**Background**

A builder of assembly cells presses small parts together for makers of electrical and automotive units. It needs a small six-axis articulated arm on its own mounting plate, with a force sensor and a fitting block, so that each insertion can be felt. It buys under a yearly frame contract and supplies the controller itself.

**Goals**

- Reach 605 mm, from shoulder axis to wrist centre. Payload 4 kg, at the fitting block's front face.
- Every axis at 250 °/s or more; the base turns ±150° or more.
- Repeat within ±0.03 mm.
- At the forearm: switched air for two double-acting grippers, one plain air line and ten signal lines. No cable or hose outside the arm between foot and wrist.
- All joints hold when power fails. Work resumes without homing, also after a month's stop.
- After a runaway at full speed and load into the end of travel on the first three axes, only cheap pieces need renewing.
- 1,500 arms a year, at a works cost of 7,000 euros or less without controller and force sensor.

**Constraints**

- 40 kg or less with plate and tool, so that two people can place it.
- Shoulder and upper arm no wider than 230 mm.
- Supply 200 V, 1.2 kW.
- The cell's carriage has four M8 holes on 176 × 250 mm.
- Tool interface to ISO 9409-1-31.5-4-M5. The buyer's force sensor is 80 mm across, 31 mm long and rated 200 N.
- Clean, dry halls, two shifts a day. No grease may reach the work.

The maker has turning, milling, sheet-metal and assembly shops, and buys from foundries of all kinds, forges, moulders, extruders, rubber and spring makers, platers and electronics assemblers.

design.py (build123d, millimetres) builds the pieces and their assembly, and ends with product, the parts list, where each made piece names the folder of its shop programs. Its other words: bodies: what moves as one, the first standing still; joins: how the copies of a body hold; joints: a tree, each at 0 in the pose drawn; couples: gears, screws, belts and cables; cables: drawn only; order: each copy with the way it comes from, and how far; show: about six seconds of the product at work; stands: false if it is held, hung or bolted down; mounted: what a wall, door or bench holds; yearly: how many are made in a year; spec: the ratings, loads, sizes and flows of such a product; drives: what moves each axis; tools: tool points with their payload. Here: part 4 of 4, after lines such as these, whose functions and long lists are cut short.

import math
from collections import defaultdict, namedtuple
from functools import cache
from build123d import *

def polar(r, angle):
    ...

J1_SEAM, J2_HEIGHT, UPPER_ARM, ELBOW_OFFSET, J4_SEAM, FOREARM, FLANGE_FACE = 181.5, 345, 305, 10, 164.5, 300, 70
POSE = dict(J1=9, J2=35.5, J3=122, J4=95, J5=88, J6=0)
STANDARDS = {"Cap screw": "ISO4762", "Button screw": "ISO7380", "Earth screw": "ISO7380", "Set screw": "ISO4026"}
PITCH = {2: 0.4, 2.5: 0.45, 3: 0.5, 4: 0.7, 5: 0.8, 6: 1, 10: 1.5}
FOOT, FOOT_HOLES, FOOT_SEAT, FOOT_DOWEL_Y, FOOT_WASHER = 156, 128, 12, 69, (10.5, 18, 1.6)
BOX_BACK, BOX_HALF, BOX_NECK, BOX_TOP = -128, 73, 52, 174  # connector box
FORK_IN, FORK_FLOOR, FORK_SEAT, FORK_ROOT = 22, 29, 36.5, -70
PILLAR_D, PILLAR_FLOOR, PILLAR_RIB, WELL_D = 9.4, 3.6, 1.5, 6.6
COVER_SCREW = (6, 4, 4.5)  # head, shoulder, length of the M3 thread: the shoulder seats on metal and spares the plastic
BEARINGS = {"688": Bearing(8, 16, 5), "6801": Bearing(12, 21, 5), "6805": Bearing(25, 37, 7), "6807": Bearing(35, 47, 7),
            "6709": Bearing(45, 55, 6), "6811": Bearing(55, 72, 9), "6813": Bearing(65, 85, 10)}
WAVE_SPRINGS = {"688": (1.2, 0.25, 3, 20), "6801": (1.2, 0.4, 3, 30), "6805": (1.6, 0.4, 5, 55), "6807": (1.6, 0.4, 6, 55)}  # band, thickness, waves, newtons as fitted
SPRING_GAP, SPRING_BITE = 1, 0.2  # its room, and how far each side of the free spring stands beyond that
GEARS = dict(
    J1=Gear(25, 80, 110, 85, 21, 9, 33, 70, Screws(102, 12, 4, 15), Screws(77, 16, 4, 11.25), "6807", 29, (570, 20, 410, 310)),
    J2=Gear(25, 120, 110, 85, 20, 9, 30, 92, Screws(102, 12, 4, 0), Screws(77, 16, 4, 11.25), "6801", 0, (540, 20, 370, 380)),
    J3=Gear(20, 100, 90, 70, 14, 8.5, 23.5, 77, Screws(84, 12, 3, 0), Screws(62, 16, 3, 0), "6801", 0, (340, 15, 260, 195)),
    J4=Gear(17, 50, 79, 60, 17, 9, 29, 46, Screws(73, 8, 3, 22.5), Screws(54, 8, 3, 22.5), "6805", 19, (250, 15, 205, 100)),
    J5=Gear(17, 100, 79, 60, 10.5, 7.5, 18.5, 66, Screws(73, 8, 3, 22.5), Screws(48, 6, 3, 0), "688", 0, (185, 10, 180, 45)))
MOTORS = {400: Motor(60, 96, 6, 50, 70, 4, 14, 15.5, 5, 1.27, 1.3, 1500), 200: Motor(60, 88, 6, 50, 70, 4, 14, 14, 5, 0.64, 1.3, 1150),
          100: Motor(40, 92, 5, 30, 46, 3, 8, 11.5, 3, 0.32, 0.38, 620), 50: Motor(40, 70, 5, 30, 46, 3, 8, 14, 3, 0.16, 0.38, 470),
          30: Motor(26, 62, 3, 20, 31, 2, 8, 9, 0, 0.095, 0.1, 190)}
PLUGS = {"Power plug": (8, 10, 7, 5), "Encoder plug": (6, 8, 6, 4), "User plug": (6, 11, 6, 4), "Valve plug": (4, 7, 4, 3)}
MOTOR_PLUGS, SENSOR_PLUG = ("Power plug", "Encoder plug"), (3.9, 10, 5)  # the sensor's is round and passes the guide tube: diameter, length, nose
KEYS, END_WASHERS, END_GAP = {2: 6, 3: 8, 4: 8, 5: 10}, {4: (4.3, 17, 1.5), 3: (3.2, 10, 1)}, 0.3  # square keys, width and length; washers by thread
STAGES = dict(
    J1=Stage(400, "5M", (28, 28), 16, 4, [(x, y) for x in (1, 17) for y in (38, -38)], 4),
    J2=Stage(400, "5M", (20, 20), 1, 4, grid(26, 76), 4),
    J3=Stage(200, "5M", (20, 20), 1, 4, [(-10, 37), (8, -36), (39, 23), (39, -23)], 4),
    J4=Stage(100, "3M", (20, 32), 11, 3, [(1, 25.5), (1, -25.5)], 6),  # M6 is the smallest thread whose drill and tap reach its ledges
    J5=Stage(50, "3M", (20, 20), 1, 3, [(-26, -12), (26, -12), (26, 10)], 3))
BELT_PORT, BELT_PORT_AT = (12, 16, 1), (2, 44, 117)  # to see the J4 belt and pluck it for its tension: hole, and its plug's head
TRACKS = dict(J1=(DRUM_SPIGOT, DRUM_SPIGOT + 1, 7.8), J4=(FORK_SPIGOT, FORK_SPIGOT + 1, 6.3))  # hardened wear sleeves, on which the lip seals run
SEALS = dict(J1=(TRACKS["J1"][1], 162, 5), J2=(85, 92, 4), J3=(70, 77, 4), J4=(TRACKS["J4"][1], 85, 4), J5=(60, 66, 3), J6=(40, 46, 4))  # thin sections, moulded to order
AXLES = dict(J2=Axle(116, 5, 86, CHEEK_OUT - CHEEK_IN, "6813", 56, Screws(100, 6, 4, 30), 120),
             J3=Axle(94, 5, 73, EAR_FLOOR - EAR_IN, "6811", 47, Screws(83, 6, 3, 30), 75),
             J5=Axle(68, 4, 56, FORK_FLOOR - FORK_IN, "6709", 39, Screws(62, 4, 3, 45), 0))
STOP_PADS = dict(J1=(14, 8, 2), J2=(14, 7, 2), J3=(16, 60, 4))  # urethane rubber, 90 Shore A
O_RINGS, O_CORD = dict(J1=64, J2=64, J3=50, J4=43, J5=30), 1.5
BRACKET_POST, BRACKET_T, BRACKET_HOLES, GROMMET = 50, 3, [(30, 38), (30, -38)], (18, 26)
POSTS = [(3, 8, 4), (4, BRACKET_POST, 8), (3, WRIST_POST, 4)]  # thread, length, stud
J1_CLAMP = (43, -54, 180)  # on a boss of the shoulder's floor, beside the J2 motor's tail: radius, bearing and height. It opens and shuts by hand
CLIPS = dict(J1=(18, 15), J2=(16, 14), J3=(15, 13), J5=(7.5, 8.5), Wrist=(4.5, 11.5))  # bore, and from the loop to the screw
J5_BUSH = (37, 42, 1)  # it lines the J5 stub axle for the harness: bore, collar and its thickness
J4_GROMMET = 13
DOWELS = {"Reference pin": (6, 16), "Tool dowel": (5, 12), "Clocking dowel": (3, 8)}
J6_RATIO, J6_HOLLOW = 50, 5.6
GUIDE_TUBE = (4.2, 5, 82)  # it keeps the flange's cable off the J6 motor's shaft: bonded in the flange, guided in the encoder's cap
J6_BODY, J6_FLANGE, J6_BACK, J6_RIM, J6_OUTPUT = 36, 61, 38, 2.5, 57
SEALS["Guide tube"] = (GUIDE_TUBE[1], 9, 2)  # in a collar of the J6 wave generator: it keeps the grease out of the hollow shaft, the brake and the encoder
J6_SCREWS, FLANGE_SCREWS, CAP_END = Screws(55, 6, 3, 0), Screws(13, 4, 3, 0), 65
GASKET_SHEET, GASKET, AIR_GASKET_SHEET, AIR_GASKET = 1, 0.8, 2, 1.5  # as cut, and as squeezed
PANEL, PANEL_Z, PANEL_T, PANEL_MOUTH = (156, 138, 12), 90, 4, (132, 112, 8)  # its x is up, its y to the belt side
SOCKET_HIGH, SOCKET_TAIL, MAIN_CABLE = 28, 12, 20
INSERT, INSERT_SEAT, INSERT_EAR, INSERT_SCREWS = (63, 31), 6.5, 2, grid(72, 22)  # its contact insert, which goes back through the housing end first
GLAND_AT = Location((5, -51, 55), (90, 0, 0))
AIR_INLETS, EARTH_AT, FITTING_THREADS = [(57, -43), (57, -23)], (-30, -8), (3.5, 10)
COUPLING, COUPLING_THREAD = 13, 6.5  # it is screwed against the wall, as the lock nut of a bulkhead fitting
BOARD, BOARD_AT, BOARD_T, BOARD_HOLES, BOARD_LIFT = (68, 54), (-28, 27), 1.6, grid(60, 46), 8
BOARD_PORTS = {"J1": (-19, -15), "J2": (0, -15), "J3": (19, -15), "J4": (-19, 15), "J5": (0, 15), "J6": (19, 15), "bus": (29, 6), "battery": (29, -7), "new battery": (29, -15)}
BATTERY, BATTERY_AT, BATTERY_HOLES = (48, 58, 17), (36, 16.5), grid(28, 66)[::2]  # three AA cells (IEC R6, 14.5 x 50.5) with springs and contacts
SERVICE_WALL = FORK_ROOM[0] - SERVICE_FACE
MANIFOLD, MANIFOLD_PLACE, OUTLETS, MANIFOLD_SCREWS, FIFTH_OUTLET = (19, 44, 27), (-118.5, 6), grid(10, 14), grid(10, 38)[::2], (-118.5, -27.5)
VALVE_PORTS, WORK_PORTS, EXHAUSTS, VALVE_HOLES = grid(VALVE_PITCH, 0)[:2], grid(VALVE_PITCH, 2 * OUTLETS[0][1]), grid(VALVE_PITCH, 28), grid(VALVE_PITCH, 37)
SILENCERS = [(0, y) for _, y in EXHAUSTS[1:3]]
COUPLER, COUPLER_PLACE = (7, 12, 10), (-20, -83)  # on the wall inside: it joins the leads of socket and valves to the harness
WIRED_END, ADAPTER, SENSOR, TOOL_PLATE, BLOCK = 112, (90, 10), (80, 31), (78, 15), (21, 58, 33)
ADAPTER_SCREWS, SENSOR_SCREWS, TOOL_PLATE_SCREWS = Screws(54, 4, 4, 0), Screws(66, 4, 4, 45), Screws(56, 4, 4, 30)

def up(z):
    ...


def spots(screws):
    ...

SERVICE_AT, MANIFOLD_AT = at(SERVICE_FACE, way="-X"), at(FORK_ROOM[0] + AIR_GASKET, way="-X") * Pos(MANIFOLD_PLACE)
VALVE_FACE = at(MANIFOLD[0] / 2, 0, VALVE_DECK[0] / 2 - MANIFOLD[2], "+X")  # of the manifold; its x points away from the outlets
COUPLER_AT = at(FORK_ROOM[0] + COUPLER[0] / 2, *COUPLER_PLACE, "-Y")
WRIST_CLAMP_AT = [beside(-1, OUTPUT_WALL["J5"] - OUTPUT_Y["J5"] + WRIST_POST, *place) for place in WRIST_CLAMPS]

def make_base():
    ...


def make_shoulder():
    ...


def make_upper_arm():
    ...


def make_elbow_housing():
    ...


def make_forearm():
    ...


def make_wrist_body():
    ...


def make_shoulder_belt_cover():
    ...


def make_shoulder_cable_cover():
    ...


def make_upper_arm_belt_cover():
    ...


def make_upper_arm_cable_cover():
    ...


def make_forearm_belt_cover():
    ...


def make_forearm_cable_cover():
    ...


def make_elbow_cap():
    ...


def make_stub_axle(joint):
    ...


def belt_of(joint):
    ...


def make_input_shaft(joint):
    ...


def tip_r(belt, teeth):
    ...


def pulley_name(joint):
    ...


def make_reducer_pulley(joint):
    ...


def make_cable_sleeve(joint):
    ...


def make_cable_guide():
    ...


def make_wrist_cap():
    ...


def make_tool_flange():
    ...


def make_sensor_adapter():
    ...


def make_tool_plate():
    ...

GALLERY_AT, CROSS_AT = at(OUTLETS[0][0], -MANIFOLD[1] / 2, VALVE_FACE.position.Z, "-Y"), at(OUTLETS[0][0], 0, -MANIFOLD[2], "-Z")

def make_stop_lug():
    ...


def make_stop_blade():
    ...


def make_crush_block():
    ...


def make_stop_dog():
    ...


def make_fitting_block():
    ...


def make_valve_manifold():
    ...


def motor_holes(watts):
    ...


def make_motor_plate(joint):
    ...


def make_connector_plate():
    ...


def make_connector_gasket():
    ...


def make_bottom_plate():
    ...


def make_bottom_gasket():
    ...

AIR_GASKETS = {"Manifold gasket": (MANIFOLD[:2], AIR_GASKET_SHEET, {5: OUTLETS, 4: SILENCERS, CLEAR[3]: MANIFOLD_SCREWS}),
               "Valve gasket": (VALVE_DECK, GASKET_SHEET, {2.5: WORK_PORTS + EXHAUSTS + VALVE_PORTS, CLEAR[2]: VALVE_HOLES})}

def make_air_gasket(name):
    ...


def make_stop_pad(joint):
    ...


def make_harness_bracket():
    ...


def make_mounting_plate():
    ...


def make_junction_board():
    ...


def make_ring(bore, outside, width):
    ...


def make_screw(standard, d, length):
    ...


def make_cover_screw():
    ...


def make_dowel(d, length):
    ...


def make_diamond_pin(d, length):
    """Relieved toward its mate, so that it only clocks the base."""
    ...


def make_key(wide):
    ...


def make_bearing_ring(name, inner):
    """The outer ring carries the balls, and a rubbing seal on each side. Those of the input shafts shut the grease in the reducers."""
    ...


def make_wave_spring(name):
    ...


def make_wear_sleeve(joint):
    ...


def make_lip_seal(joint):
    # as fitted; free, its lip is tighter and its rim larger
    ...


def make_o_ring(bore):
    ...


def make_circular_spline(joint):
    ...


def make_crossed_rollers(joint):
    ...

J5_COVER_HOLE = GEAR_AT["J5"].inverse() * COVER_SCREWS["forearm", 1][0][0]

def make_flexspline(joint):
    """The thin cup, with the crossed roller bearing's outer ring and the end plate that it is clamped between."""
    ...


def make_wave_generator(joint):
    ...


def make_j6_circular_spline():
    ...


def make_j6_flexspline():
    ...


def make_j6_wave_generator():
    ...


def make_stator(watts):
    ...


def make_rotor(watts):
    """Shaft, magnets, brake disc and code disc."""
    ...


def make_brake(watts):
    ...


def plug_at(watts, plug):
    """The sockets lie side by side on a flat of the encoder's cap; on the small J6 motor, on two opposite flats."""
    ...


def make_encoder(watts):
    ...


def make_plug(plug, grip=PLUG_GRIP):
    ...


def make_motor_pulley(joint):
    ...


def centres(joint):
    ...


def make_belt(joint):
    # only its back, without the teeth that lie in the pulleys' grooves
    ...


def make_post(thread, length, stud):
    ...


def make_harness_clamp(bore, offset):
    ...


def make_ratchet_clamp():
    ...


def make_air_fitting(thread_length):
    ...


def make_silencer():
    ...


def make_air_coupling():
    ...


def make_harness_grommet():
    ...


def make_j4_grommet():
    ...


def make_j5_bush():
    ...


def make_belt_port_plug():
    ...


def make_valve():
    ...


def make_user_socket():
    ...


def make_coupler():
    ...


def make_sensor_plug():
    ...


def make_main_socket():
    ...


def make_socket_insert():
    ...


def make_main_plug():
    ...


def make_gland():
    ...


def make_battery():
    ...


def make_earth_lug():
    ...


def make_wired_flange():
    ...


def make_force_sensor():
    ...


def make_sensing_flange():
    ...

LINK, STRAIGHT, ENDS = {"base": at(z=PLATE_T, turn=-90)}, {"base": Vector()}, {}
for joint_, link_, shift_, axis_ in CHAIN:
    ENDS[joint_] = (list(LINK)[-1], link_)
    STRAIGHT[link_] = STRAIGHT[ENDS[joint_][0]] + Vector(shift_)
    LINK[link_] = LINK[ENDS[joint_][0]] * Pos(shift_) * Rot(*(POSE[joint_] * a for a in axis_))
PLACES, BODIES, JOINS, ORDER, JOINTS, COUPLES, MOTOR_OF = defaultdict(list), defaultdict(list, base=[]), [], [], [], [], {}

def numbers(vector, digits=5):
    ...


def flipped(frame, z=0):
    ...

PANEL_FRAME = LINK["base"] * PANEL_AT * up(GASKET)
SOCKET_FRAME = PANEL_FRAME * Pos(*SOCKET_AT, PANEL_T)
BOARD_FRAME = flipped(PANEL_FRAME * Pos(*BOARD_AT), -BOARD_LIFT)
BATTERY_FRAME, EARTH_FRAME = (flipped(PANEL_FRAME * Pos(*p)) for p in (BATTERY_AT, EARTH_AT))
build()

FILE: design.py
# ================================================================ harness
# Between two clamps the lines have no jackets: their fine-stranded ETFE cores lie loose and greased, so that they slide on each other as a joint turns.
# The trunk is gripped on both sides of J1, J2, J3, J4 and J5, and lines leave it only behind a clamp; the loop behind the elbow cap gives J4 its length.
# Every line has a plug at its upper end that passes the sleeves beside the other lines, so the finished harness is threaded from the base.
# For a new J4 belt its eight lines are unplugged and drawn back, the thin ones first. The J1 belt comes off over the lower end:
# over the encoder lines and air tubes, which unplug, and the main socket's insert.
TRUNK = [("base", 0, 0, 76), ("shoulder", 0, 0, 156), ("shoulder", 0, 0, 179),
         *(("shoulder", *polar(J1_CLAMP[0] + r, J1_CLAMP[1]), J1_CLAMP[2] + 1.5 + CLIPS["J1"][0] / 2) for r in (-9, 28)), ("shoulder", 0, -71.5, 224), ("shoulder", 0, -71.5, 278),
         ("shoulder", 0, -82.5, 295), ("shoulder", 0, -81.5, J2_HEIGHT), ("shoulder", 0, -52, J2_HEIGHT), ("upper arm", 0, -20, 0), ("upper arm", -4, 23.5, -0.5),
         ("upper arm", -4, 23.5, 31), ("upper arm", 0, -40, 98), ("upper arm", -4.5, -63.5, 139), ("upper arm", -20, -64, 189.5), ("upper arm", -20, -64, 243.5),
         ("upper arm", -7.5, -71, 262), ("upper arm", 0, -73, UPPER_ARM), ("upper arm", 0, -45, UPPER_ARM), ("elbow", 0, -20, 0), ("elbow", 5, 26, 9),
         ("elbow", 5, 26, -49.5), ("elbow", -30, -16.5, -35), ("elbow", -25, -7, 22), ("elbow", -19, 0, 56), ("elbow", -11.5, 0, 96),
         ("forearm", 0, 0, -139), ("forearm", 0, 0, -121), ("forearm", -1, -23, -121)]
# Where each line lies in the bundle, in the order of LINES, from that corner of the trunk on.
LANES = {0: [(-5, 2.7), (-1, -5.6), (-1.8, -0.9), (3.2, -5.9), (-2.3, 6.4), (1.5, -2.7), (2, 0.3), (6.2, -4.5), (-6.3, -2), (-0.2, 2.6), (3.9, 3.8), (-4.7, -5.4), (6.2, -0.6), (1.2, 7.1)],
         5: [(-4, 3.4), (-0.7, -5.6), (-1, -1.3), (3.5, -4.8), (0, 5.9), (5.3, -1.7), (2.6, -0.2), (6.6, 0.8), (-5.6, -1.2), (0.1, 2.3), (4, 3.7), (-4.3, -4.7)],
         14: [(-3.6, 2.8), (-1.3, -4.8), (-0.2, -0.6), (2.8, -4.4), (0.3, 5.2), (5, -1.5), (3, 1.3), (5.8, 1.3), (-4.7, -2), (3.8, 4.3)],
         24: [(-3.5, 1.3), (-2.5, -3.4), (1.1, 0.2), (1.8, -4), (0, 4.4), (4.5, -1.8), (3.4, 3.4), (5, 1)]}
LANES_TURN, BEND = 57, 3.3  # of the bundle under J1; a line's bend radius, in diameters


def straight(corners):
    return [(link, STRAIGHT[link] + Vector(*p)) for link, *p in corners]


def lane(number, last):
    """The trunk's corners for one line that lies off its middle, up to the corner where it leaves."""
    corners, sides = straight(TRUNK), [Vector(polar(1, LANES_TURN + angle)) for angle in (0, 90)]
    out = [(corners[0][0], corners[0][1] + Vector(LANES[0][number]).rotate(Axis.Z, LANES_TURN))]
    for k in range(1, last + 1):
        u, v = LANES[max(first for first in LANES if first <= k)][number]
        a, aside = (corners[k][1] - corners[k - 1][1]).normalized(), sides[0] * u + sides[1] * v
        mitre = (a + (corners[k + 1][1] - corners[k][1]).normalized()).normalized() if k + 1 < len(corners) else a
        out.append((corners[k][0], corners[k][1] + aside - a * (aside.dot(mitre) / a.dot(mitre))))
        sides = [side - mitre * (2 * side.dot(mitre)) for side in sides]
    return out


def spot(link, place):
    return (link, *(LINK[link].inverse() * place).position)


def cable(d, finish, corners, radius=None):
    legs = [b[1] - a[1] for a, b in zip(corners, corners[1:])]
    turns = [0, *(math.tan(math.radians(a.get_angle(b)) / 2) for a, b in zip(legs, legs[1:])), 0]
    points = []
    for k, (link, p) in enumerate(corners):
        before, after = legs[max(k - 1, 0)].normalized(), legs[min(k, len(legs) - 1)].normalized()
        if turns[k] < 0.1:
            points.append((link, p, (before + after).normalized()))
            continue
        reach = turns[k] * min(radius or BEND * d, legs[k - 1].length / (turns[k - 1] + turns[k]), legs[k].length / (turns[k] + turns[k + 1]))
        points += [(link, p - before * reach, before), (link, p + after * reach, after)]
    kept = [points[0]]
    for point in points[1:]:
        if (point[1] - kept[-1][1]).length > 1.5:
            kept.append(point)
    kept[-1] = points[-1]
    place = lambda link, p: (LINK[link] * Pos(p - STRAIGHT[link])).position
    return {"d": d, "finish": finish, "through": [[link, numbers(place(link, p), 2), numbers(place(link, p + way) - place(link, p), 3)] for link, p, way in kept]}


def to_plug(joint, plug, lead):
    *_, watts, frame = MOTOR_OF[joint]
    face = frame * plug_at(watts, f"{plug} plug") * up(PLUGS[f"{plug} plug"][2])
    return [spot(ENDS[joint][0], face * up(z)) for z in (lead, 0)]


def to_back(plug, k, lead):
    """Into the back of a plug in the forearm."""
    return [spot("forearm", PLACES[plug][k] * up(PLUGS[plug][2] + z)) for z in (lead, 0)]


def from_coupler(x, y, lead):
    return [spot("forearm", LINK["forearm"] * COUPLER_AT * Pos(x, y, -COUPLER[2] - z)) for z in (0, lead)]


def in_wrist(k, x, before, after):
    """Through one of the wrist's clamps, so far off its middle."""
    (bore, aside), way = CLIPS["Wrist"], (-1) ** k
    return [spot("wrist", LINK["wrist"] * WRIST_CLAMP_AT[k] * Pos(x - aside, way * y, bore / 2 + 1.5)) for y in (before, -after)]


def board_port(name, lead=12, aside=0):
    return [spot("base", BOARD_FRAME * Pos(BOARD_PORTS[name]) * Pos(0, aside, BOARD_T + z)) for z in (0, lead)]


def pin(y, z):
    return ("base", BOX_BACK - GASKET - PANEL_T + SOCKET_TAIL, y, z)


def inlet(k):
    return [spot("base", PANEL_FRAME * Pos(*AIR_INLETS[k], z)) for z in (-8, -34)]


def by_j5(x, y):
    """Through the clamp before J5."""
    bore, aside = CLIPS["J5"]
    x, y = x - aside, y - FORK_FLOOR - 1.5 - bore / 2
    return [("forearm", x, y, -67), ("forearm", x, y, -47)]


GALLERY, FIFTH = LINK["forearm"] * MANIFOLD_AT * GALLERY_AT, LINK["forearm"] * flipped(SERVICE_AT * Pos(*FIFTH_OUTLET), -SERVICE_WALL)
# A line: diameter, colour, its start, the side and height at which it passes the J1 motor, the trunk's corner where it leaves, its corners from there.
# The three lines to the wrist lie in a bow in the J5 bush, which gives them slack for the whole range of J5
Wiring = namedtuple("Wiring", "d finish start side z last end")
LINES = {
    "user": Wiring(5.2, "grey rubber", [pin(-38, 58)], -1, 22, 29, [("forearm", -23, -44, -107.5), *to_back("User plug", 0, 15)]),
    "J5 power": Wiring(4.3, "black rubber", [pin(-38, 85)], -1, 47, 29, [("forearm", -9.5, -27, -122.5), ("forearm", -23.5, -42, -129), *to_plug("J5", "Power", 19.5)]),
    "J6 power": Wiring(4.3, "black rubber", [pin(-38, 75)], -1, 38, 29,
                       [("forearm", -7.5, -45.5, -103.5), ("forearm", -3.5, -48, -89.5), *by_j5(1.6, 0), ("forearm", -0.5, -37.5, -29), ("forearm", 6, -44.5, -17),
                        ("wrist", -7, -16.5, 8.5), *in_wrist(0, 0, 12, 14.5), *to_plug("J6", "Power", 12)]),
    "valve air": Wiring(4, "blue plastic", inlet(0), -1, 51.5, 29, [("forearm", 6, -39, -131), spot("forearm", GALLERY * up(37.5)), spot("forearm", GALLERY * up(5))]),
    "straight air": Wiring(4, "blue plastic", inlet(1) + [("base", -95, 20, 100)], 1, 52, 28,
                           [("forearm", 21, -41.5, -122), spot("forearm", FIFTH * up(23.5)), spot("forearm", FIFTH * up(8))]),
    "J5 encoder": Wiring(3, "grey rubber", board_port("J5"), 1, 38, 29, [("forearm", 18, -54.5, -106.5), ("forearm", -28.5, -30.5, -136), *to_plug("J5", "Encoder", 19.5)]),
    "J6 encoder": Wiring(3, "grey rubber", board_port("J6"), 1, 41.5, 29,
                         [("forearm", 8.5, -44, -125), ("forearm", -9, -40, -95), *by_j5(-1.8, 1.3), ("forearm", -12, -38, -36.5), ("forearm", -13.5, -46, -16),
                          ("wrist", 6, -13.5, 2), *in_wrist(1, 0.9, 11.5, 17), *to_plug("J6", "Encoder", 3.5)]),
    "sensor": Wiring(2.5, "grey rubber", [pin(-38, 52)], -1, 17.5, 29,
                     [("forearm", 13, -43.5, -128.5), ("forearm", -6.5, -42.5, -93.5), *by_j5(-1.7, -1.5), ("forearm", -7.5, -42.5, -40.5), ("forearm", -3, -42.5, -19),
                      ("wrist", 5.5, -15.5, 5), *in_wrist(1, -1.1, 18, 14), ("wrist", 32, -8.5, -9.5), ("wrist", 0, 0, -39.5), ("wrist", 0, 0, -22), ("flange", 0, 0, 58),
                      ("flange", 0, 0, FLANGE_FACE + SENSOR_PLUG[2] - SENSOR_PLUG[1])]),
    "J4 power": Wiring(4.3, "black rubber", [pin(-38, 80)], -1, 42.5, 22, [("elbow", -2, -11, -48), ("elbow", 24, -30, -10), *to_plug("J4", "Power", 14)]),
    "J4 encoder": Wiring(3, "grey rubber", board_port("J4"), 1, 45, 22, [("elbow", -8, -12, -40), ("elbow", 15, -28, -11), *to_plug("J4", "Encoder", 13)]),
    "J3 power": Wiring(5, "black rubber", [pin(-38, 63.5)], -1, 27.5, 13, [("upper arm", -13, -28, 119), *to_plug("J3", "Power", 9)]),
    "J3 encoder": Wiring(3, "grey rubber", board_port("J3"), 1, 34.5, 13, [("upper arm", -26, -29, 125), *to_plug("J3", "Encoder", 5)]),
    "J2 power": Wiring(5.5, "black rubber", [pin(-38, 69.5)], -1, 33, 4, to_plug("J2", "Power", 26)),
    "J2 encoder": Wiring(3, "grey rubber", board_port("J2"), 1, 48.5, 4, to_plug("J2", "Encoder", 16))}

# From the coupler, each valve's three cores and the socket's ten.
LEADS = {
    "far valve": (2, [*from_coupler(1.5, 4.5, 20.5), ("forearm", -20.5, -8.5, -76.5), ("forearm", -17, -38, -78), *to_back("Valve plug", 0, 15)]),
    "near valve": (2, [*from_coupler(1.5, 2, 1.5), ("forearm", -21, 17, -79.5), ("forearm", -20.5, -36.5, -78.5), *to_back("Valve plug", 1, 29.5)]),
    "socket": (3, [*from_coupler(0, -1, 8.5), ("forearm", -34.5, 0.5, -102.5), *(spot("forearm", PLACES["User socket"][0] * up(z)) for z in (-11, 0))])}


def harness():
    cables = []
    for number, line in enumerate(LINES.values()):
        x, y, _ = lane(number, 0)[0][1]
        rise = [("base", -68, line.side * 38, line.z), ("base", x, line.side * 38, line.z), ("base", x, y, line.z)]
        cables.append(cable(line.d, line.finish, straight(line.start + rise) + lane(number, line.last) + straight(line.end)))
    cables.append(cable(5.5, "black rubber", straight([pin(-28, 52), ("base", -104, -28, 52), ("base", -80, -38, 10), ("base", -6, -44, 10), *to_plug("J1", "Power", 24)])))
    cables.append(cable(3, "grey rubber", straight([*board_port("J1"), ("base", -70, 38, 28), ("base", -12, 38, 20), *to_plug("J1", "Encoder", 18)])))
    cables += [cable(d, "grey rubber", straight(corners)) for d, corners in LEADS.values()]
    cables.append(cable(3, "grey rubber", straight([*board_port("bus", 18), ("base", -100, -24, 92), pin(-24, 92)])))
    for pole, finish in ((1, "red plastic"), (-1, "black plastic")):
        cables.append(cable(1.5, finish, straight([*board_port("battery", 20, pole), *(spot("base", BATTERY_FRAME * Pos(-15, pole, BATTERY[2] + z)) for z in (12, 0))])))
    cables.append(cable(3, "green plastic", straight([pin(-24, 108), ("base", -106, -24, 108), *(spot("base", EARTH_FRAME * Pos(-11, 0, z)) for z in (22, 2))])))
    # Outside: the main cable toward the controller, and the force sensor's lead.
    gland = SOCKET_FRAME * GLAND_AT
    cables.append(cable(MAIN_CABLE, "black rubber", straight([spot("base", gland * Pos(*p)) for p in ((0, 0, -12), (0, 0, 30), (12, 0, 240), (-87, 0, 330), (-87, 0, 380))]), 70))
    cables.append(cable(4, "black rubber", straight([("flange", -27.5, 18, 76), ("flange", -68, 20, 78), ("flange", -64, 8, 116), ("flange", -52, -22, 128), ("flange", -36.8, -15.6, 128)]), 20))
    return cables


# ================================================================ what each piece is
WHITE, BLACK = "#e3e4d9 paint", "black paint"


def made(name, material, finish):
    return {name: {"folder": name.lower().replace(" ", "_"), "material": material, "finish": finish}}


def bought(name, finish, material, grams, threads=()):
    return {"bought": name, "finish": finish, "material": material, "grams": round(grams, 1 if grams > 1 else 2), **({"threads": list(threads)} if threads else {})}


def thread(d, z0, z1, points=((0, 0),), male=False, pitch=None, frame=Location()):
    return [{"male": male, "d": d, "pitch": pitch or PITCH[d], "from": numbers((frame * Pos(*p, z0)).position), "to": numbers((frame * Pos(*p, z1)).position)} for p in points]

def pieces():
    out = {}
    for names, material, finish in (
            (["Base", "Shoulder", "Upper arm", "Elbow housing", "Forearm"], "aluminium A356", WHITE), (["Wrist body"], "aluminium A356", BLACK),
            ([n for n in PLACES if n.endswith(" cover")] + ["Elbow cap"], "PC-ABS", WHITE), ([f"{j} stub axle" for j in AXLES], "steel C45", "blackened steel"),
            ([f"{j} input shaft" for j in GEARS] + ["J1 stop lug", "J2 stop dog"], "alloy steel 42CrMo4", "blackened steel"),
            ([pulley_name(j) for j in STAGES], "aluminium 6061-T6", "aluminium"), (["J6 guide tube"], "stainless steel 304", "stainless steel"),
            ([f"{j} motor plate" for j in STAGES] + ["Connector plate", "Bottom plate", "Harness bracket", "J1 stop blade"], "mild steel S235", "zinc steel"),
            (["Mounting plate"], "mild steel S235", "steel"), (["J2 crush block"], "aluminium 1050-H14", "aluminium"),
            (["J1 cable sleeve", "J4 cable sleeve", "J4 cable guide"], "acetal (POM)", "white plastic"),
            (["Connector gasket", "Bottom gasket", *AIR_GASKETS], "rubber NBR", "black rubber"), ([f"{j} stop pad" for j in STOP_PADS], "rubber", "white rubber"),
            (["Wrist cap"], "aluminium 6061-T6", BLACK), (["Tool flange", "Fitting block"], "stainless steel 303", "stainless steel"),
            (["Sensor adapter", "Tool plate", "Valve manifold"], "aluminium 6061-T6", "aluminium"), (["Junction board"], "FR4", "green plastic")):
        for name in names:
            out |= made(name, material, finish)
    for joint, gear in GEARS.items():
        unit = f"{'hollow ' * bool(gear.hollow)}strain wave reducer size {gear.size}, {gear.ratio}:1, with crossed roller bearing"
        screws, stage, belt = gear.inner_screws, STAGES[joint], belt_of(joint)
        out[f"{joint} circular spline"] = bought(unit, "steel", "steel", gear.grams[0], thread(screws.thread, 0, 2 * screws.thread + 1, spots(screws)))
        for part, grams in zip(("crossed roller bearing", "flexspline", "wave generator"), gear.grams[1:]):
            out[f"{joint} {part}"] = bought(unit, "steel", "steel", grams)
        length, r = round(2 * centres(joint) / belt.pitch + sum(stage.teeth) / 2) * belt.pitch, tip_r(belt, stage.teeth[0])
        out[f"{joint} belt"] = bought(f"timing belt HTD {stage.belt}, {length} long, {belt.width} wide, glass cord", "black rubber", "rubber CR", length * belt.width / 280)
        out[f"{joint} motor pulley"] = bought(f"flanged timing pulley HTD {stage.belt}, {stage.teeth[0]} teeth, with hub and keyway", "aluminium", "aluminium", r * r * belt.width / 110)
        out[f"O-ring {O_RINGS[joint]}"] = {"bought": f"ORING {O_RINGS[joint]}x{O_CORD}"}
    out["J5 flexspline"]["threads"] = thread(3, 0, -GEARS["J5"].flange, frame=J5_COVER_HOLE)
    unit = f"strain wave reducer size 11, {J6_RATIO}:1, with crossed roller bearing, and a lip seal in its hollow wave generator"
    out["J6 circular spline"] = bought(unit, "steel", "steel", 95, thread(2, J6_BACK, J6_BACK + 6, motor_holes(30)))
    out["J6 flexspline"] = bought(unit, "steel", "steel", 38, thread(3, J6_OUTPUT, 50.2, spots(FLANGE_SCREWS)))
    out["J6 wave generator"] = bought(unit, "steel", "steel", 17)
    out["Guide tube lip seal"] = bought(unit, "black rubber", "rubber NBR", 0.1)
    for watts, motor in MOTORS.items():
        unit = f"AC servo motor {watts} W 200 V, {motor.torque} N m, 6000 rpm, with 24 V brake {motor.brake} N m and 17-bit multi-turn absolute encoder"
        for part, finish, share in (("stator", BLACK, 0.5), ("rotor", "steel", 0.23), ("brake", "steel", 0.22), ("encoder", "black plastic", 0.05)):
            out[f"Motor {watts} W {part}"] = bought(unit, finish, "steel", share * motor.grams)
        if motor.key:
            out[f"Motor {watts} W rotor"]["threads"] = thread(motor.thread, motor.shaft_length, motor.shaft_length - 2 * motor.thread - 2)
    for name, size in BEARINGS.items():
        for part, share in (("inner", 0.3), ("outer", 0.7)):
            grams = share * (size.outside ** 2 - size.bore ** 2) * size.width / 235
            out[f"Bearing {name} {part} ring"] = bought("ball bearing {}-2RS{} with rubbing seals, {} x {} x {}".format(name, " C3" * (name in WAVE_SPRINGS), *size), "steel", "steel", grams)
    for name, (band, thick, _, newtons) in WAVE_SPRINGS.items():
        outside = BEARINGS[name].outside
        out[f"Wave spring {name}"] = bought(f"wave spring washer for a bearing of {outside} mm, {thick} thick, {newtons} N at {SPRING_GAP} mm", "steel", "spring steel",
                                            outside * band * thick / 43) | {"flexible": True}
    for joint in POSE:
        size = SEALS[joint]
        out[f"{joint} lip seal"] = bought("rotary lip seal {} x {} x {}, NBR".format(*size), "black rubber", "rubber NBR", (size[1] ** 2 - size[0] ** 2) * size[2] / 1200)
    for name in PLACES:
        if standard := STANDARDS.get(name.rpartition(" ")[0]):
            out[name] = {"bought": f"{standard} {name.split()[-1]}", "finish": "zinc steel"}
    for d, length, stud in POSTS:
        out[f"Post M{d}x{length}"] = bought(f"hexagon spacer M{d} x {length}, male and female", "zinc steel", "steel", d * length / 14,
                                            thread(d, 0, -stud, male=True) + thread(d, length, length - 2 * d))
    out |= {name: {"bought": "ISO2338 {}x{}".format(*size)} for name, size in DOWELS.items()}
    sensor = "six-axis force sensor, 200 N, 24 V"
    return out | {
        **{f"Key {w}": bought(f"parallel key DIN 6885 {w} x {w} x {long}", "steel", "steel", w * w * long / 140) for w, long in KEYS.items()},
        **{f"End washer {d}": bought("shaft end washer {} x {} x {}".format(*size), "zinc steel", "steel", size[1] ** 2 * size[2] / 175) for d, size in END_WASHERS.items()},
        **{f"{j} wear sleeve": bought("seal wear sleeve {} x {} x {}, hardened and ground".format(*size), "steel", "steel", size[0] * size[2] / 81) for j, size in TRACKS.items()},
        **{f"{j} harness clamp": bought(f"cushioned P-clip {bore}", "zinc steel", "steel", 0.4 * bore) for j, (bore, _) in CLIPS.items() if j != "J1"},
        "J1 harness clamp": bought(f"releasable ratchet P-clamp {CLIPS['J1'][0]} with soft lining and M3 insert", "black plastic", "PA6", 2, thread(3, 0, 4.5)),
        "Power plug": bought("latching motor plug, 6 poles at 3 mm pitch, 600 V 8.5 A", "black plastic", "PA6", 2),
        "Encoder plug": bought("latching encoder plug, 6 poles at 2 mm pitch", "white plastic", "PA6", 0.8),
        "User plug": bought("latching signal plug, 16 poles at 1.25 mm pitch", "white plastic", "PA6", 0.8),
        "Valve plug": bought("latching valve plug, 3 poles at 2 mm pitch", "white plastic", "PA6", 0.3),
        "Sensor plug": bought(f"latching round nano plug {SENSOR_PLUG[0]} mm, 6 poles", "black plastic", "PA6", 0.3),
        "Cover screw": bought(f"socket shoulder screw M3, shoulder {COVER_SCREW[1]} x {PILLAR_FLOOR}, with nylon patch", "zinc steel", "steel", 1.2,
                              thread(3, -PILLAR_FLOOR, -PILLAR_FLOOR - COVER_SCREW[2], male=True)),
        "Belt port plug": bought(f"flush blanking plug {BELT_PORT[0]}", "white plastic", "LDPE", 0.5),
        "Silencer": bought("flat exhaust silencer M5, sintered", "blackened steel", "brass", 1.5, thread(5, 0, -FITTING_THREADS[0], male=True)),
        "Diamond pin": bought("diamond locating pin {} x {}, hardened".format(*DOWELS["Reference pin"]), "steel", "steel", 3),
        "Foot washer": bought("washer ISO 7092 10, 300 HV", "zinc steel", "steel", 2.1),
        "Harness grommet": bought("split cable grommet {} x {}, foam lined".format(*GROMMET), "black rubber", "rubber NBR", 2.5),
        "J4 grommet": bought(f"split cable grommet {J4_GROMMET}", "black rubber", "rubber NBR", 0.8),
        "J5 cable bush": bought(f"open cable bush {J5_BUSH[0]} for a hole of {AXLES['J5'].bore}", "black plastic", "PA6", 3),
        "Air coupling": bought("push-in fitting, 4 mm tube, M5 female", "nickel", "brass", 3.5, thread(5, 0, COUPLING_THREAD)),
        "Air fitting": bought("push-in fitting, 4 mm tube, M5", "nickel", "brass", 2.5, thread(5, 0, -FITTING_THREADS[0], male=True)),
        "Bulkhead air fitting": bought("push-in bulkhead fitting, 4 mm tube, M5", "blackened steel", "brass", 3, thread(5, 0, -FITTING_THREADS[1], male=True)),
        "Solenoid valve": bought("5/2 double solenoid valve for a sub-base, 10 mm, 24 V 0.5 W", "grey plastic", "aluminium", 45),
        "User socket": bought("angled round flange socket M8 with cap and lead, 12 poles", "black plastic", "brass", 12),
        "User coupler": bought("in-line receptacle with adhesive foot, 16 poles at 1.25 mm pitch", "white plastic", "PA6", 1),
        "Main socket": bought("rectangular connector 16B, bulkhead housing", BLACK, "aluminium", 130, thread(3, INSERT_SEAT, 0, INSERT_SCREWS)),
        "Main socket insert": bought("crimp insert for a rectangular connector 16B, 250 V 10 A", "grey plastic", "PC", 60),
        "Main plug": bought("rectangular connector 16B, side-entry hood with insert, 250 V 10 A", BLACK, "aluminium", 300, thread(32, 0, -12, pitch=1.5, frame=GLAND_AT)),
        "Cable gland": bought("cable gland M32x1.5", "nickel", "brass", 130, thread(32, 0, -10, male=True, pitch=1.5)),
        "Encoder battery": bought("encoder backup battery, 3 AA lithium primary cells in a holder, 3.6 V 7.2 Ah", "black plastic", "ABS", 70),
        "Earth lug": bought("ring terminal M4, earth", "tin", "copper", 1),
        "Wired flange": bought("wired tool flange, 17 poles and Ethernet, ISO 9409-1-31.5-4-M5", BLACK, "aluminium", 300, thread(4, WIRED_END, WIRED_END - 9, spots(ADAPTER_SCREWS))),
        "Force sensor": bought(sensor, "#8e2c3c paint", "aluminium", 250),
        "Force sensor flange": bought(sensor, BLACK, "aluminium", 110, thread(4, SENSOR[1], SENSOR[1] - 8, spots(TOOL_PLATE_SCREWS)))}


def valve_port(point):
    return VALVE_FACE * Pos(*point, -0.5)


def air_point(place):
    return numbers((LINK["forearm"] * MANIFOLD_AT * place).position)


def copies(name, shape):
    return [place * shape for place in PLACES[name]]


if __name__ == "__main__":
    assembly = Compound(children=[
        *copies("Base", make_base()),  # Base
        *copies("Shoulder", make_shoulder()),  # Shoulder
        *copies("Upper arm", make_upper_arm()),  # Upper arm
        *copies("Elbow housing", make_elbow_housing()),  # Elbow housing
        *copies("Forearm", make_forearm()),  # Forearm
        *copies("Wrist body", make_wrist_body()),  # Wrist body
        *copies("Shoulder belt cover", make_shoulder_belt_cover()),  # Shoulder belt cover
        *copies("Shoulder cable cover", make_shoulder_cable_cover()),  # Shoulder cable cover
        *copies("Upper arm belt cover", make_upper_arm_belt_cover()),  # Upper arm belt cover
        *copies("Upper arm cable cover", make_upper_arm_cable_cover()),  # Upper arm cable cover
        *copies("Forearm belt cover", make_forearm_belt_cover()),  # Forearm belt cover
        *copies("Forearm cable cover", make_forearm_cable_cover()),  # Forearm cable cover
        *copies("Elbow cap", make_elbow_cap()),  # Elbow cap
        *copies("J2 stub axle", make_stub_axle("J2")),  # J2 stub axle
        *copies("J3 stub axle", make_stub_axle("J3")),  # J3 stub axle
        *copies("J5 stub axle", make_stub_axle("J5")),  # J5 stub axle
        *copies("J1 input shaft", make_input_shaft("J1")),  # J1 input shaft
        *copies("J2 input shaft", make_input_shaft("J2")),  # J2 input shaft
        *copies("J3 input shaft", make_input_shaft("J3")),  # J3 input shaft
        *copies("J4 input shaft", make_input_shaft("J4")),  # J4 input shaft
        *copies("J5 input shaft", make_input_shaft("J5")),  # J5 input shaft
        *copies("Reducer pulley 5M 28T", make_reducer_pulley("J1")),  # Reducer pulley 5M 28T
        *copies("Reducer pulley 5M 20T", make_reducer_pulley("J2")),  # Reducer pulley 5M 20T
        *copies("Reducer pulley 3M 32T", make_reducer_pulley("J4")),  # Reducer pulley 3M 32T
        *copies("Reducer pulley 3M 20T", make_reducer_pulley("J5")),  # Reducer pulley 3M 20T
        *copies("J1 motor plate", make_motor_plate("J1")),  # J1 motor plate
        *copies("J2 motor plate", make_motor_plate("J2")),  # J2 motor plate
        *copies("J3 motor plate", make_motor_plate("J3")),  # J3 motor plate
        *copies("J4 motor plate", make_motor_plate("J4")),  # J4 motor plate
        *copies("J5 motor plate", make_motor_plate("J5")),  # J5 motor plate
        *copies("Connector plate", make_connector_plate()),  # Connector plate
        *copies("Bottom plate", make_bottom_plate()),  # Bottom plate
        *copies("Harness bracket", make_harness_bracket()),  # Harness bracket
        *copies("Mounting plate", make_mounting_plate()),  # Mounting plate
        *copies("J1 cable sleeve", make_cable_sleeve("J1")),  # J1 cable sleeve
        *copies("J4 cable sleeve", make_cable_sleeve("J4")),  # J4 cable sleeve
        *copies("J4 cable guide", make_cable_guide()),  # J4 cable guide
        *copies("Connector gasket", make_connector_gasket()),  # Connector gasket
        *copies("Bottom gasket", make_bottom_gasket()),  # Bottom gasket
        *copies("Manifold gasket", make_air_gasket("Manifold gasket")),  # Manifold gasket
        *copies("Valve gasket", make_air_gasket("Valve gasket")),  # Valve gasket
        *copies("J1 stop lug", make_stop_lug()),  # J1 stop lug
        *copies("J2 stop dog", make_stop_dog()),  # J2 stop dog
        *copies("J1 stop blade", make_stop_blade()),  # J1 stop blade
        *copies("J2 crush block", make_crush_block()),  # J2 crush block
        *copies("J1 stop pad", make_stop_pad("J1")),  # J1 stop pad
        *copies("J2 stop pad", make_stop_pad("J2")),  # J2 stop pad
        *copies("J3 stop pad", make_stop_pad("J3")),  # J3 stop pad
        *copies("Wrist cap", make_wrist_cap()),  # Wrist cap
        *copies("Tool flange", make_tool_flange()),  # Tool flange
        *copies("J6 guide tube", make_ring(*GUIDE_TUBE)),  # J6 guide tube
        *copies("Fitting block", make_fitting_block()),  # Fitting block
        *copies("Sensor adapter", make_sensor_adapter()),  # Sensor adapter
        *copies("Tool plate", make_tool_plate()),  # Tool plate
        *copies("Valve manifold", make_valve_manifold()),  # Valve manifold
        *copies("Junction board", make_junction_board()),  # Junction board
        *copies("J1 circular spline", make_circular_spline("J1")),  # J1 circular spline
        *copies("J1 crossed roller bearing", make_crossed_rollers("J1")),  # J1 crossed roller bearing
        *copies("J1 flexspline", make_flexspline("J1")),  # J1 flexspline
        *copies("J1 wave generator", make_wave_generator("J1")),  # J1 wave generator
        *copies("J1 belt", make_belt("J1")),  # J1 belt
        *copies("J1 motor pulley", make_motor_pulley("J1")),  # J1 motor pulley
        *copies("O-ring 64", make_o_ring(64)),  # O-ring 64
        *copies("J2 circular spline", make_circular_spline("J2")),  # J2 circular spline
        *copies("J2 crossed roller bearing", make_crossed_rollers("J2")),  # J2 crossed roller bearing
        *copies("J2 flexspline", make_flexspline("J2")),  # J2 flexspline
        *copies("J2 wave generator", make_wave_generator("J2")),  # J2 wave generator
        *copies("J2 belt", make_belt("J2")),  # J2 belt
        *copies("J2 motor pulley", make_motor_pulley("J2")),  # J2 motor pulley
        *copies("J3 circular spline", make_circular_spline("J3")),  # J3 circular spline
        *copies("J3 crossed roller bearing", make_crossed_rollers("J3")),  # J3 crossed roller bearing
        *copies("J3 flexspline", make_flexspline("J3")),  # J3 flexspline
        *copies("J3 wave generator", make_wave_generator("J3")),  # J3 wave generator
        *copies("J3 belt", make_belt("J3")),  # J3 belt
        *copies("J3 motor pulley", make_motor_pulley("J3")),  # J3 motor pulley
        *copies("O-ring 50", make_o_ring(50)),  # O-ring 50
        *copies("J4 circular spline", make_circular_spline("J4")),  # J4 circular spline
        *copies("J4 crossed roller bearing", make_crossed_rollers("J4")),  # J4 crossed roller bearing
        *copies("J4 flexspline", make_flexspline("J4")),  # J4 flexspline
        *copies("J4 wave generator", make_wave_generator("J4")),  # J4 wave generator
        *copies("J4 belt", make_belt("J4")),  # J4 belt
        *copies("J4 motor pulley", make_motor_pulley("J4")),  # J4 motor pulley
        *copies("O-ring 43", make_o_ring(43)),  # O-ring 43
        *copies("J5 circular spline", make_circular_spline("J5")),  # J5 circular spline
        *copies("J5 crossed roller bearing", make_crossed_rollers("J5")),  # J5 crossed roller bearing
        *copies("J5 flexspline", make_flexspline("J5")),  # J5 flexspline
        *copies("J5 wave generator", make_wave_generator("J5")),  # J5 wave generator
        *copies("J5 belt", make_belt("J5")),  # J5 belt
        *copies("J5 motor pulley", make_motor_pulley("J5")),  # J5 motor pulley
        *copies("O-ring 30", make_o_ring(30)),  # O-ring 30
        *copies("J6 circular spline", make_j6_circular_spline()),  # J6 circular spline
        *copies("J6 flexspline", make_j6_flexspline()),  # J6 flexspline
        *copies("J6 wave generator", make_j6_wave_generator()),  # J6 wave generator
        *copies("Motor 400 W stator", make_stator(400)),  # Motor 400 W stator
        *copies("Motor 400 W rotor", make_rotor(400)),  # Motor 400 W rotor
        *copies("Motor 400 W brake", make_brake(400)),  # Motor 400 W brake
        *copies("Motor 400 W encoder", make_encoder(400)),  # Motor 400 W encoder
        *copies("Motor 200 W stator", make_stator(200)),  # Motor 200 W stator
        *copies("Motor 200 W rotor", make_rotor(200)),  # Motor 200 W rotor
        *copies("Motor 200 W brake", make_brake(200)),  # Motor 200 W brake
        *copies("Motor 200 W encoder", make_encoder(200)),  # Motor 200 W encoder
        *copies("Motor 100 W stator", make_stator(100)),  # Motor 100 W stator
        *copies("Motor 100 W rotor", make_rotor(100)),  # Motor 100 W rotor
        *copies("Motor 100 W brake", make_brake(100)),  # Motor 100 W brake
        *copies("Motor 100 W encoder", make_encoder(100)),  # Motor 100 W encoder
        *copies("Motor 50 W stator", make_stator(50)),  # Motor 50 W stator
        *copies("Motor 50 W rotor", make_rotor(50)),  # Motor 50 W rotor
        *copies("Motor 50 W brake", make_brake(50)),  # Motor 50 W brake
        *copies("Motor 50 W encoder", make_encoder(50)),  # Motor 50 W encoder
        *copies("Motor 30 W stator", make_stator(30)),  # Motor 30 W stator
        *copies("Motor 30 W rotor", make_rotor(30)),  # Motor 30 W rotor
        *copies("Motor 30 W brake", make_brake(30)),  # Motor 30 W brake
        *copies("Motor 30 W encoder", make_encoder(30)),  # Motor 30 W encoder
        *copies("Power plug", make_plug("Power plug")),  # Power plug
        *copies("Encoder plug", make_plug("Encoder plug")),  # Encoder plug
        *copies("User plug", make_plug("User plug")),  # User plug
        *copies("Valve plug", make_plug("Valve plug")),  # Valve plug
        *copies("Sensor plug", make_sensor_plug()),  # Sensor plug
        *copies("Bearing 688 inner ring", make_bearing_ring("688", True)),  # Bearing 688 inner ring
        *copies("Bearing 688 outer ring", make_bearing_ring("688", False)),  # Bearing 688 outer ring
        *copies("Bearing 6801 inner ring", make_bearing_ring("6801", True)),  # Bearing 6801 inner ring
        *copies("Bearing 6801 outer ring", make_bearing_ring("6801", False)),  # Bearing 6801 outer ring
        *copies("Bearing 6805 inner ring", make_bearing_ring("6805", True)),  # Bearing 6805 inner ring
        *copies("Bearing 6805 outer ring", make_bearing_ring("6805", False)),  # Bearing 6805 outer ring
        *copies("Bearing 6807 inner ring", make_bearing_ring("6807", True)),  # Bearing 6807 inner ring
        *copies("Bearing 6807 outer ring", make_bearing_ring("6807", False)),  # Bearing 6807 outer ring
        *copies("Bearing 6709 inner ring", make_bearing_ring("6709", True)),  # Bearing 6709 inner ring
        *copies("Bearing 6709 outer ring", make_bearing_ring("6709", False)),  # Bearing 6709 outer ring
        *copies("Bearing 6811 inner ring", make_bearing_ring("6811", True)),  # Bearing 6811 inner ring
        *copies("Bearing 6811 outer ring", make_bearing_ring("6811", False)),  # Bearing 6811 outer ring
        *copies("Bearing 6813 inner ring", make_bearing_ring("6813", True)),  # Bearing 6813 inner ring
        *copies("Bearing 6813 outer ring", make_bearing_ring("6813", False)),  # Bearing 6813 outer ring
        *copies("J1 lip seal", make_lip_seal("J1")),  # J1 lip seal
        *copies("J2 lip seal", make_lip_seal("J2")),  # J2 lip seal
        *copies("J3 lip seal", make_lip_seal("J3")),  # J3 lip seal
        *copies("J4 lip seal", make_lip_seal("J4")),  # J4 lip seal
        *copies("J5 lip seal", make_lip_seal("J5")),  # J5 lip seal
        *copies("J6 lip seal", make_lip_seal("J6")),  # J6 lip seal
        *copies("Guide tube lip seal", make_lip_seal("Guide tube")),  # Guide tube lip seal
        *copies("Wave spring 688", make_wave_spring("688")),  # Wave spring 688
        *copies("Wave spring 6801", make_wave_spring("6801")),  # Wave spring 6801
        *copies("Wave spring 6805", make_wave_spring("6805")),  # Wave spring 6805
        *copies("Wave spring 6807", make_wave_spring("6807")),  # Wave spring 6807
        *copies("Cover screw", make_cover_screw()),  # Cover screw
        *copies("Cap screw M4x16", make_screw("ISO4762", 4, 16)),  # Cap screw M4x16
        *copies("Button screw M4x10", make_screw("ISO7380", 4, 10)),  # Button screw M4x10
        *copies("Cap screw M4x10", make_screw("ISO4762", 4, 10)),  # Cap screw M4x10
        *copies("Cap screw M4x12", make_screw("ISO4762", 4, 12)),  # Cap screw M4x12
        *copies("Cap screw M3x8", make_screw("ISO4762", 3, 8)),  # Cap screw M3x8
        *copies("Cap screw M3x16", make_screw("ISO4762", 3, 16)),  # Cap screw M3x16
        *copies("Cap screw M3x12", make_screw("ISO4762", 3, 12)),  # Cap screw M3x12
        *copies("Cap screw M3x10", make_screw("ISO4762", 3, 10)),  # Cap screw M3x10
        *copies("Set screw M3x3", make_screw("ISO4026", 3, 3)),  # Set screw M3x3
        *copies("Cap screw M2x30", make_screw("ISO4762", 2, 30)),  # Cap screw M2x30
        *copies("Cap screw M3x14", make_screw("ISO4762", 3, 14)),  # Cap screw M3x14
        *copies("Button screw M3x8", make_screw("ISO7380", 3, 8)),  # Button screw M3x8
        *copies("Cap screw M2x8", make_screw("ISO4762", 2, 8)),  # Cap screw M2x8
        *copies("Cap screw M4x8", make_screw("ISO4762", 4, 8)),  # Cap screw M4x8
        *copies("Earth screw M4x6", make_screw("ISO7380", 4, 6)),  # Earth screw M4x6
        *copies("Button screw M3x6", make_screw("ISO7380", 3, 6)),  # Button screw M3x6
        *copies("Button screw M4x12", make_screw("ISO7380", 4, 12)),  # Button screw M4x12
        *copies("Cap screw M10x25", make_screw("ISO4762", 10, 25)),  # Cap screw M10x25
        *copies("Cap screw M5x12", make_screw("ISO4762", 5, 12)),  # Cap screw M5x12
        *copies("Cap screw M6x12", make_screw("ISO4762", 6, 12)),  # Cap screw M6x12
        *copies("Cap screw M6x20", make_screw("ISO4762", 6, 20)),  # Cap screw M6x20
        *copies("Post M3x8", make_post(*POSTS[0])),  # Post M3x8
        *copies("Post M4x50", make_post(*POSTS[1])),  # Post M4x50
        *copies("Post M3x18", make_post(*POSTS[2])),  # Post M3x18
        *copies("Reference pin", make_dowel(*DOWELS["Reference pin"])),  # Reference pin
        *copies("Tool dowel", make_dowel(*DOWELS["Tool dowel"])),  # Tool dowel
        *copies("Clocking dowel", make_dowel(*DOWELS["Clocking dowel"])),  # Clocking dowel
        *copies("Key 2", make_key(2)),  # Key 2
        *copies("Key 3", make_key(3)),  # Key 3
        *copies("Key 4", make_key(4)),  # Key 4
        *copies("Key 5", make_key(5)),  # Key 5
        *copies("End washer 3", make_ring(*END_WASHERS[3])),  # End washer 3
        *copies("End washer 4", make_ring(*END_WASHERS[4])),  # End washer 4
        *copies("Diamond pin", make_diamond_pin(*DOWELS["Reference pin"])),  # Diamond pin
        *copies("Belt port plug", make_belt_port_plug()),  # Belt port plug
        *copies("Silencer", make_silencer()),  # Silencer
        *copies("J1 wear sleeve", make_wear_sleeve("J1")),  # J1 wear sleeve
        *copies("J4 wear sleeve", make_wear_sleeve("J4")),  # J4 wear sleeve
        *copies("Foot washer", make_ring(*FOOT_WASHER)),  # Foot washer
        *copies("Harness grommet", make_harness_grommet()),  # Harness grommet
        *copies("J4 grommet", make_j4_grommet()),  # J4 grommet
        *copies("Air coupling", make_air_coupling()),  # Air coupling
        *copies("J1 harness clamp", make_ratchet_clamp()),  # J1 harness clamp
        *copies("J2 harness clamp", make_harness_clamp(*CLIPS["J2"])),  # J2 harness clamp
        *copies("J3 harness clamp", make_harness_clamp(*CLIPS["J3"])),  # J3 harness clamp
        *copies("J5 harness clamp", make_harness_clamp(*CLIPS["J5"])),  # J5 harness clamp
        *copies("Wrist harness clamp", make_harness_clamp(*CLIPS["Wrist"])),  # Wrist harness clamp
        *copies("J5 cable bush", make_j5_bush()),  # J5 cable bush
        *copies("Air fitting", make_air_fitting(FITTING_THREADS[0])),  # Air fitting
        *copies("Bulkhead air fitting", make_air_fitting(FITTING_THREADS[1])),  # Bulkhead air fitting
        *copies("Solenoid valve", make_valve()),  # Solenoid valve
        *copies("User socket", make_user_socket()),  # User socket
        *copies("User coupler", make_coupler()),  # User coupler
        *copies("Main socket", make_main_socket()),  # Main socket
        *copies("Main socket insert", make_socket_insert()),  # Main socket insert
        *copies("Main plug", make_main_plug()),  # Main plug
        *copies("Cable gland", make_gland()),  # Cable gland
        *copies("Encoder battery", make_battery()),  # Encoder battery
        *copies("Earth lug", make_earth_lug()),  # Earth lug
        *copies("Wired flange", make_wired_flange()),  # Wired flange
        *copies("Force sensor", make_force_sensor()),  # Force sensor
        *copies("Force sensor flange", make_sensing_flange()),  # Force sensor flange
    ])

# rated and peak torque in N m, and speed in degrees a second, at the joint
RATINGS = dict(J1=(63, 130, 425), J2=(87, 160, 283), J3=(40, 75, 309), J4=(16, 34, 425), J5=(11, 33, 327), J6=(3.5, 8.3, 680))

product = {
    "name": "Compact six-axis industrial robot arm, 605 mm reach",
    "yearly": 1500,
    "pieces": pieces(),
    "bodies": dict(BODIES),
    "joins": JOINS,
    "joints": JOINTS,
    "couples": COUPLES,
    "drives": [{"joint": j, "by": list(MOTOR_OF[j][:2]), "rated": rated, "peak": peak, "speed": speed, "brake": True} for j, (rated, peak, speed) in RATINGS.items()],
    "tools": [{"on": "Fitting block-1", "at": numbers((PLACES["Fitting block"][0] * up(BLOCK[2])).position), "payload_kg": 4}],
    # Supply. All rails come from the controller's cabinet (200 to 240 V, 1.2 kVA) through its fuses, the main cable and the main socket:
    #   motor phases, 200 V, one amplifier each: J1 and J2 2.7 A (8.5 peak, 0.5 mm2), J3 1.6 A (5 peak, 0.34 mm2), J4 to J6 0.9 A or less (2.8 peak, 0.2 mm2);
    #   brakes, 24 V, 1.6 A in all, one output each, two cores in each motor's black cable;
    #   encoders, 5 V 0.6 A and RS-485, by the bus lead to the junction board, then one grey cable each; 3.6 V from the battery while the controller is off;
    #   valves and ten user lines, 24 V 0.5 A, in the thick grey cable to the forearm; force sensor, 24 V 0.1 A, through the J6 guide tube and the wired flange;
    #   earth from the main socket to its own screw on the connector plate, and by a core in each black cable to the motor and its link.
    # The stop buttons on cabinet and pendant open both channels: the amplifiers lose their supply and the brakes close.
    # Of the wired flange's lines only those of the force sensor are laid
    "cables": harness(),
    "order": ORDER,
    "show": [{"move": {"J1": -14, "J4": -12, "J5": 6}, "seconds": 0.7},
             {"move": {"J1": -55, "J2": 17, "J3": -52, "J4": -95, "J5": -30.5, "J6": 90}, "seconds": 1.4},
             {"move": {"J2": 25, "J3": -52, "J5": -38.5}, "seconds": 0.6},
             {"move": {"J1": 40, "J2": -40, "J3": -45, "J4": -95, "J5": -110, "J6": -270}, "seconds": 1.8},
             {"move": {"J1": -14, "J2": 0, "J3": 0, "J4": -12, "J5": 6, "J6": 0}, "seconds": 1.4},
             {"move": {"J1": 0, "J4": 0, "J5": 0}, "seconds": 0.7}],
    "stands": False,
    "mounted": ["Mounting plate-1"],
    "spec": {"grams": 34400, "volts": 200, "watts": 1200, "mates": [["Tool flange-1", "PCD 31.5"]],
             # from the supply tube to a valve, from that to an outlet, and from its exhaust port through a silencer
             "flows": [{"of": "air", "bar": 3.9, "bore": 2, "in": air_point(a), "out": air_point(b)} for a, b in (
                 (GALLERY_AT * up(4), valve_port(VALVE_PORTS[0])), (valve_port(WORK_PORTS[1]), Pos(*OUTLETS[0], AIR_GASKET + SERVICE_WALL + 4)),
                 (valve_port(EXHAUSTS[0]), Pos(*SILENCERS[0], AIR_GASKET + SERVICE_WALL + 1)))]},
}
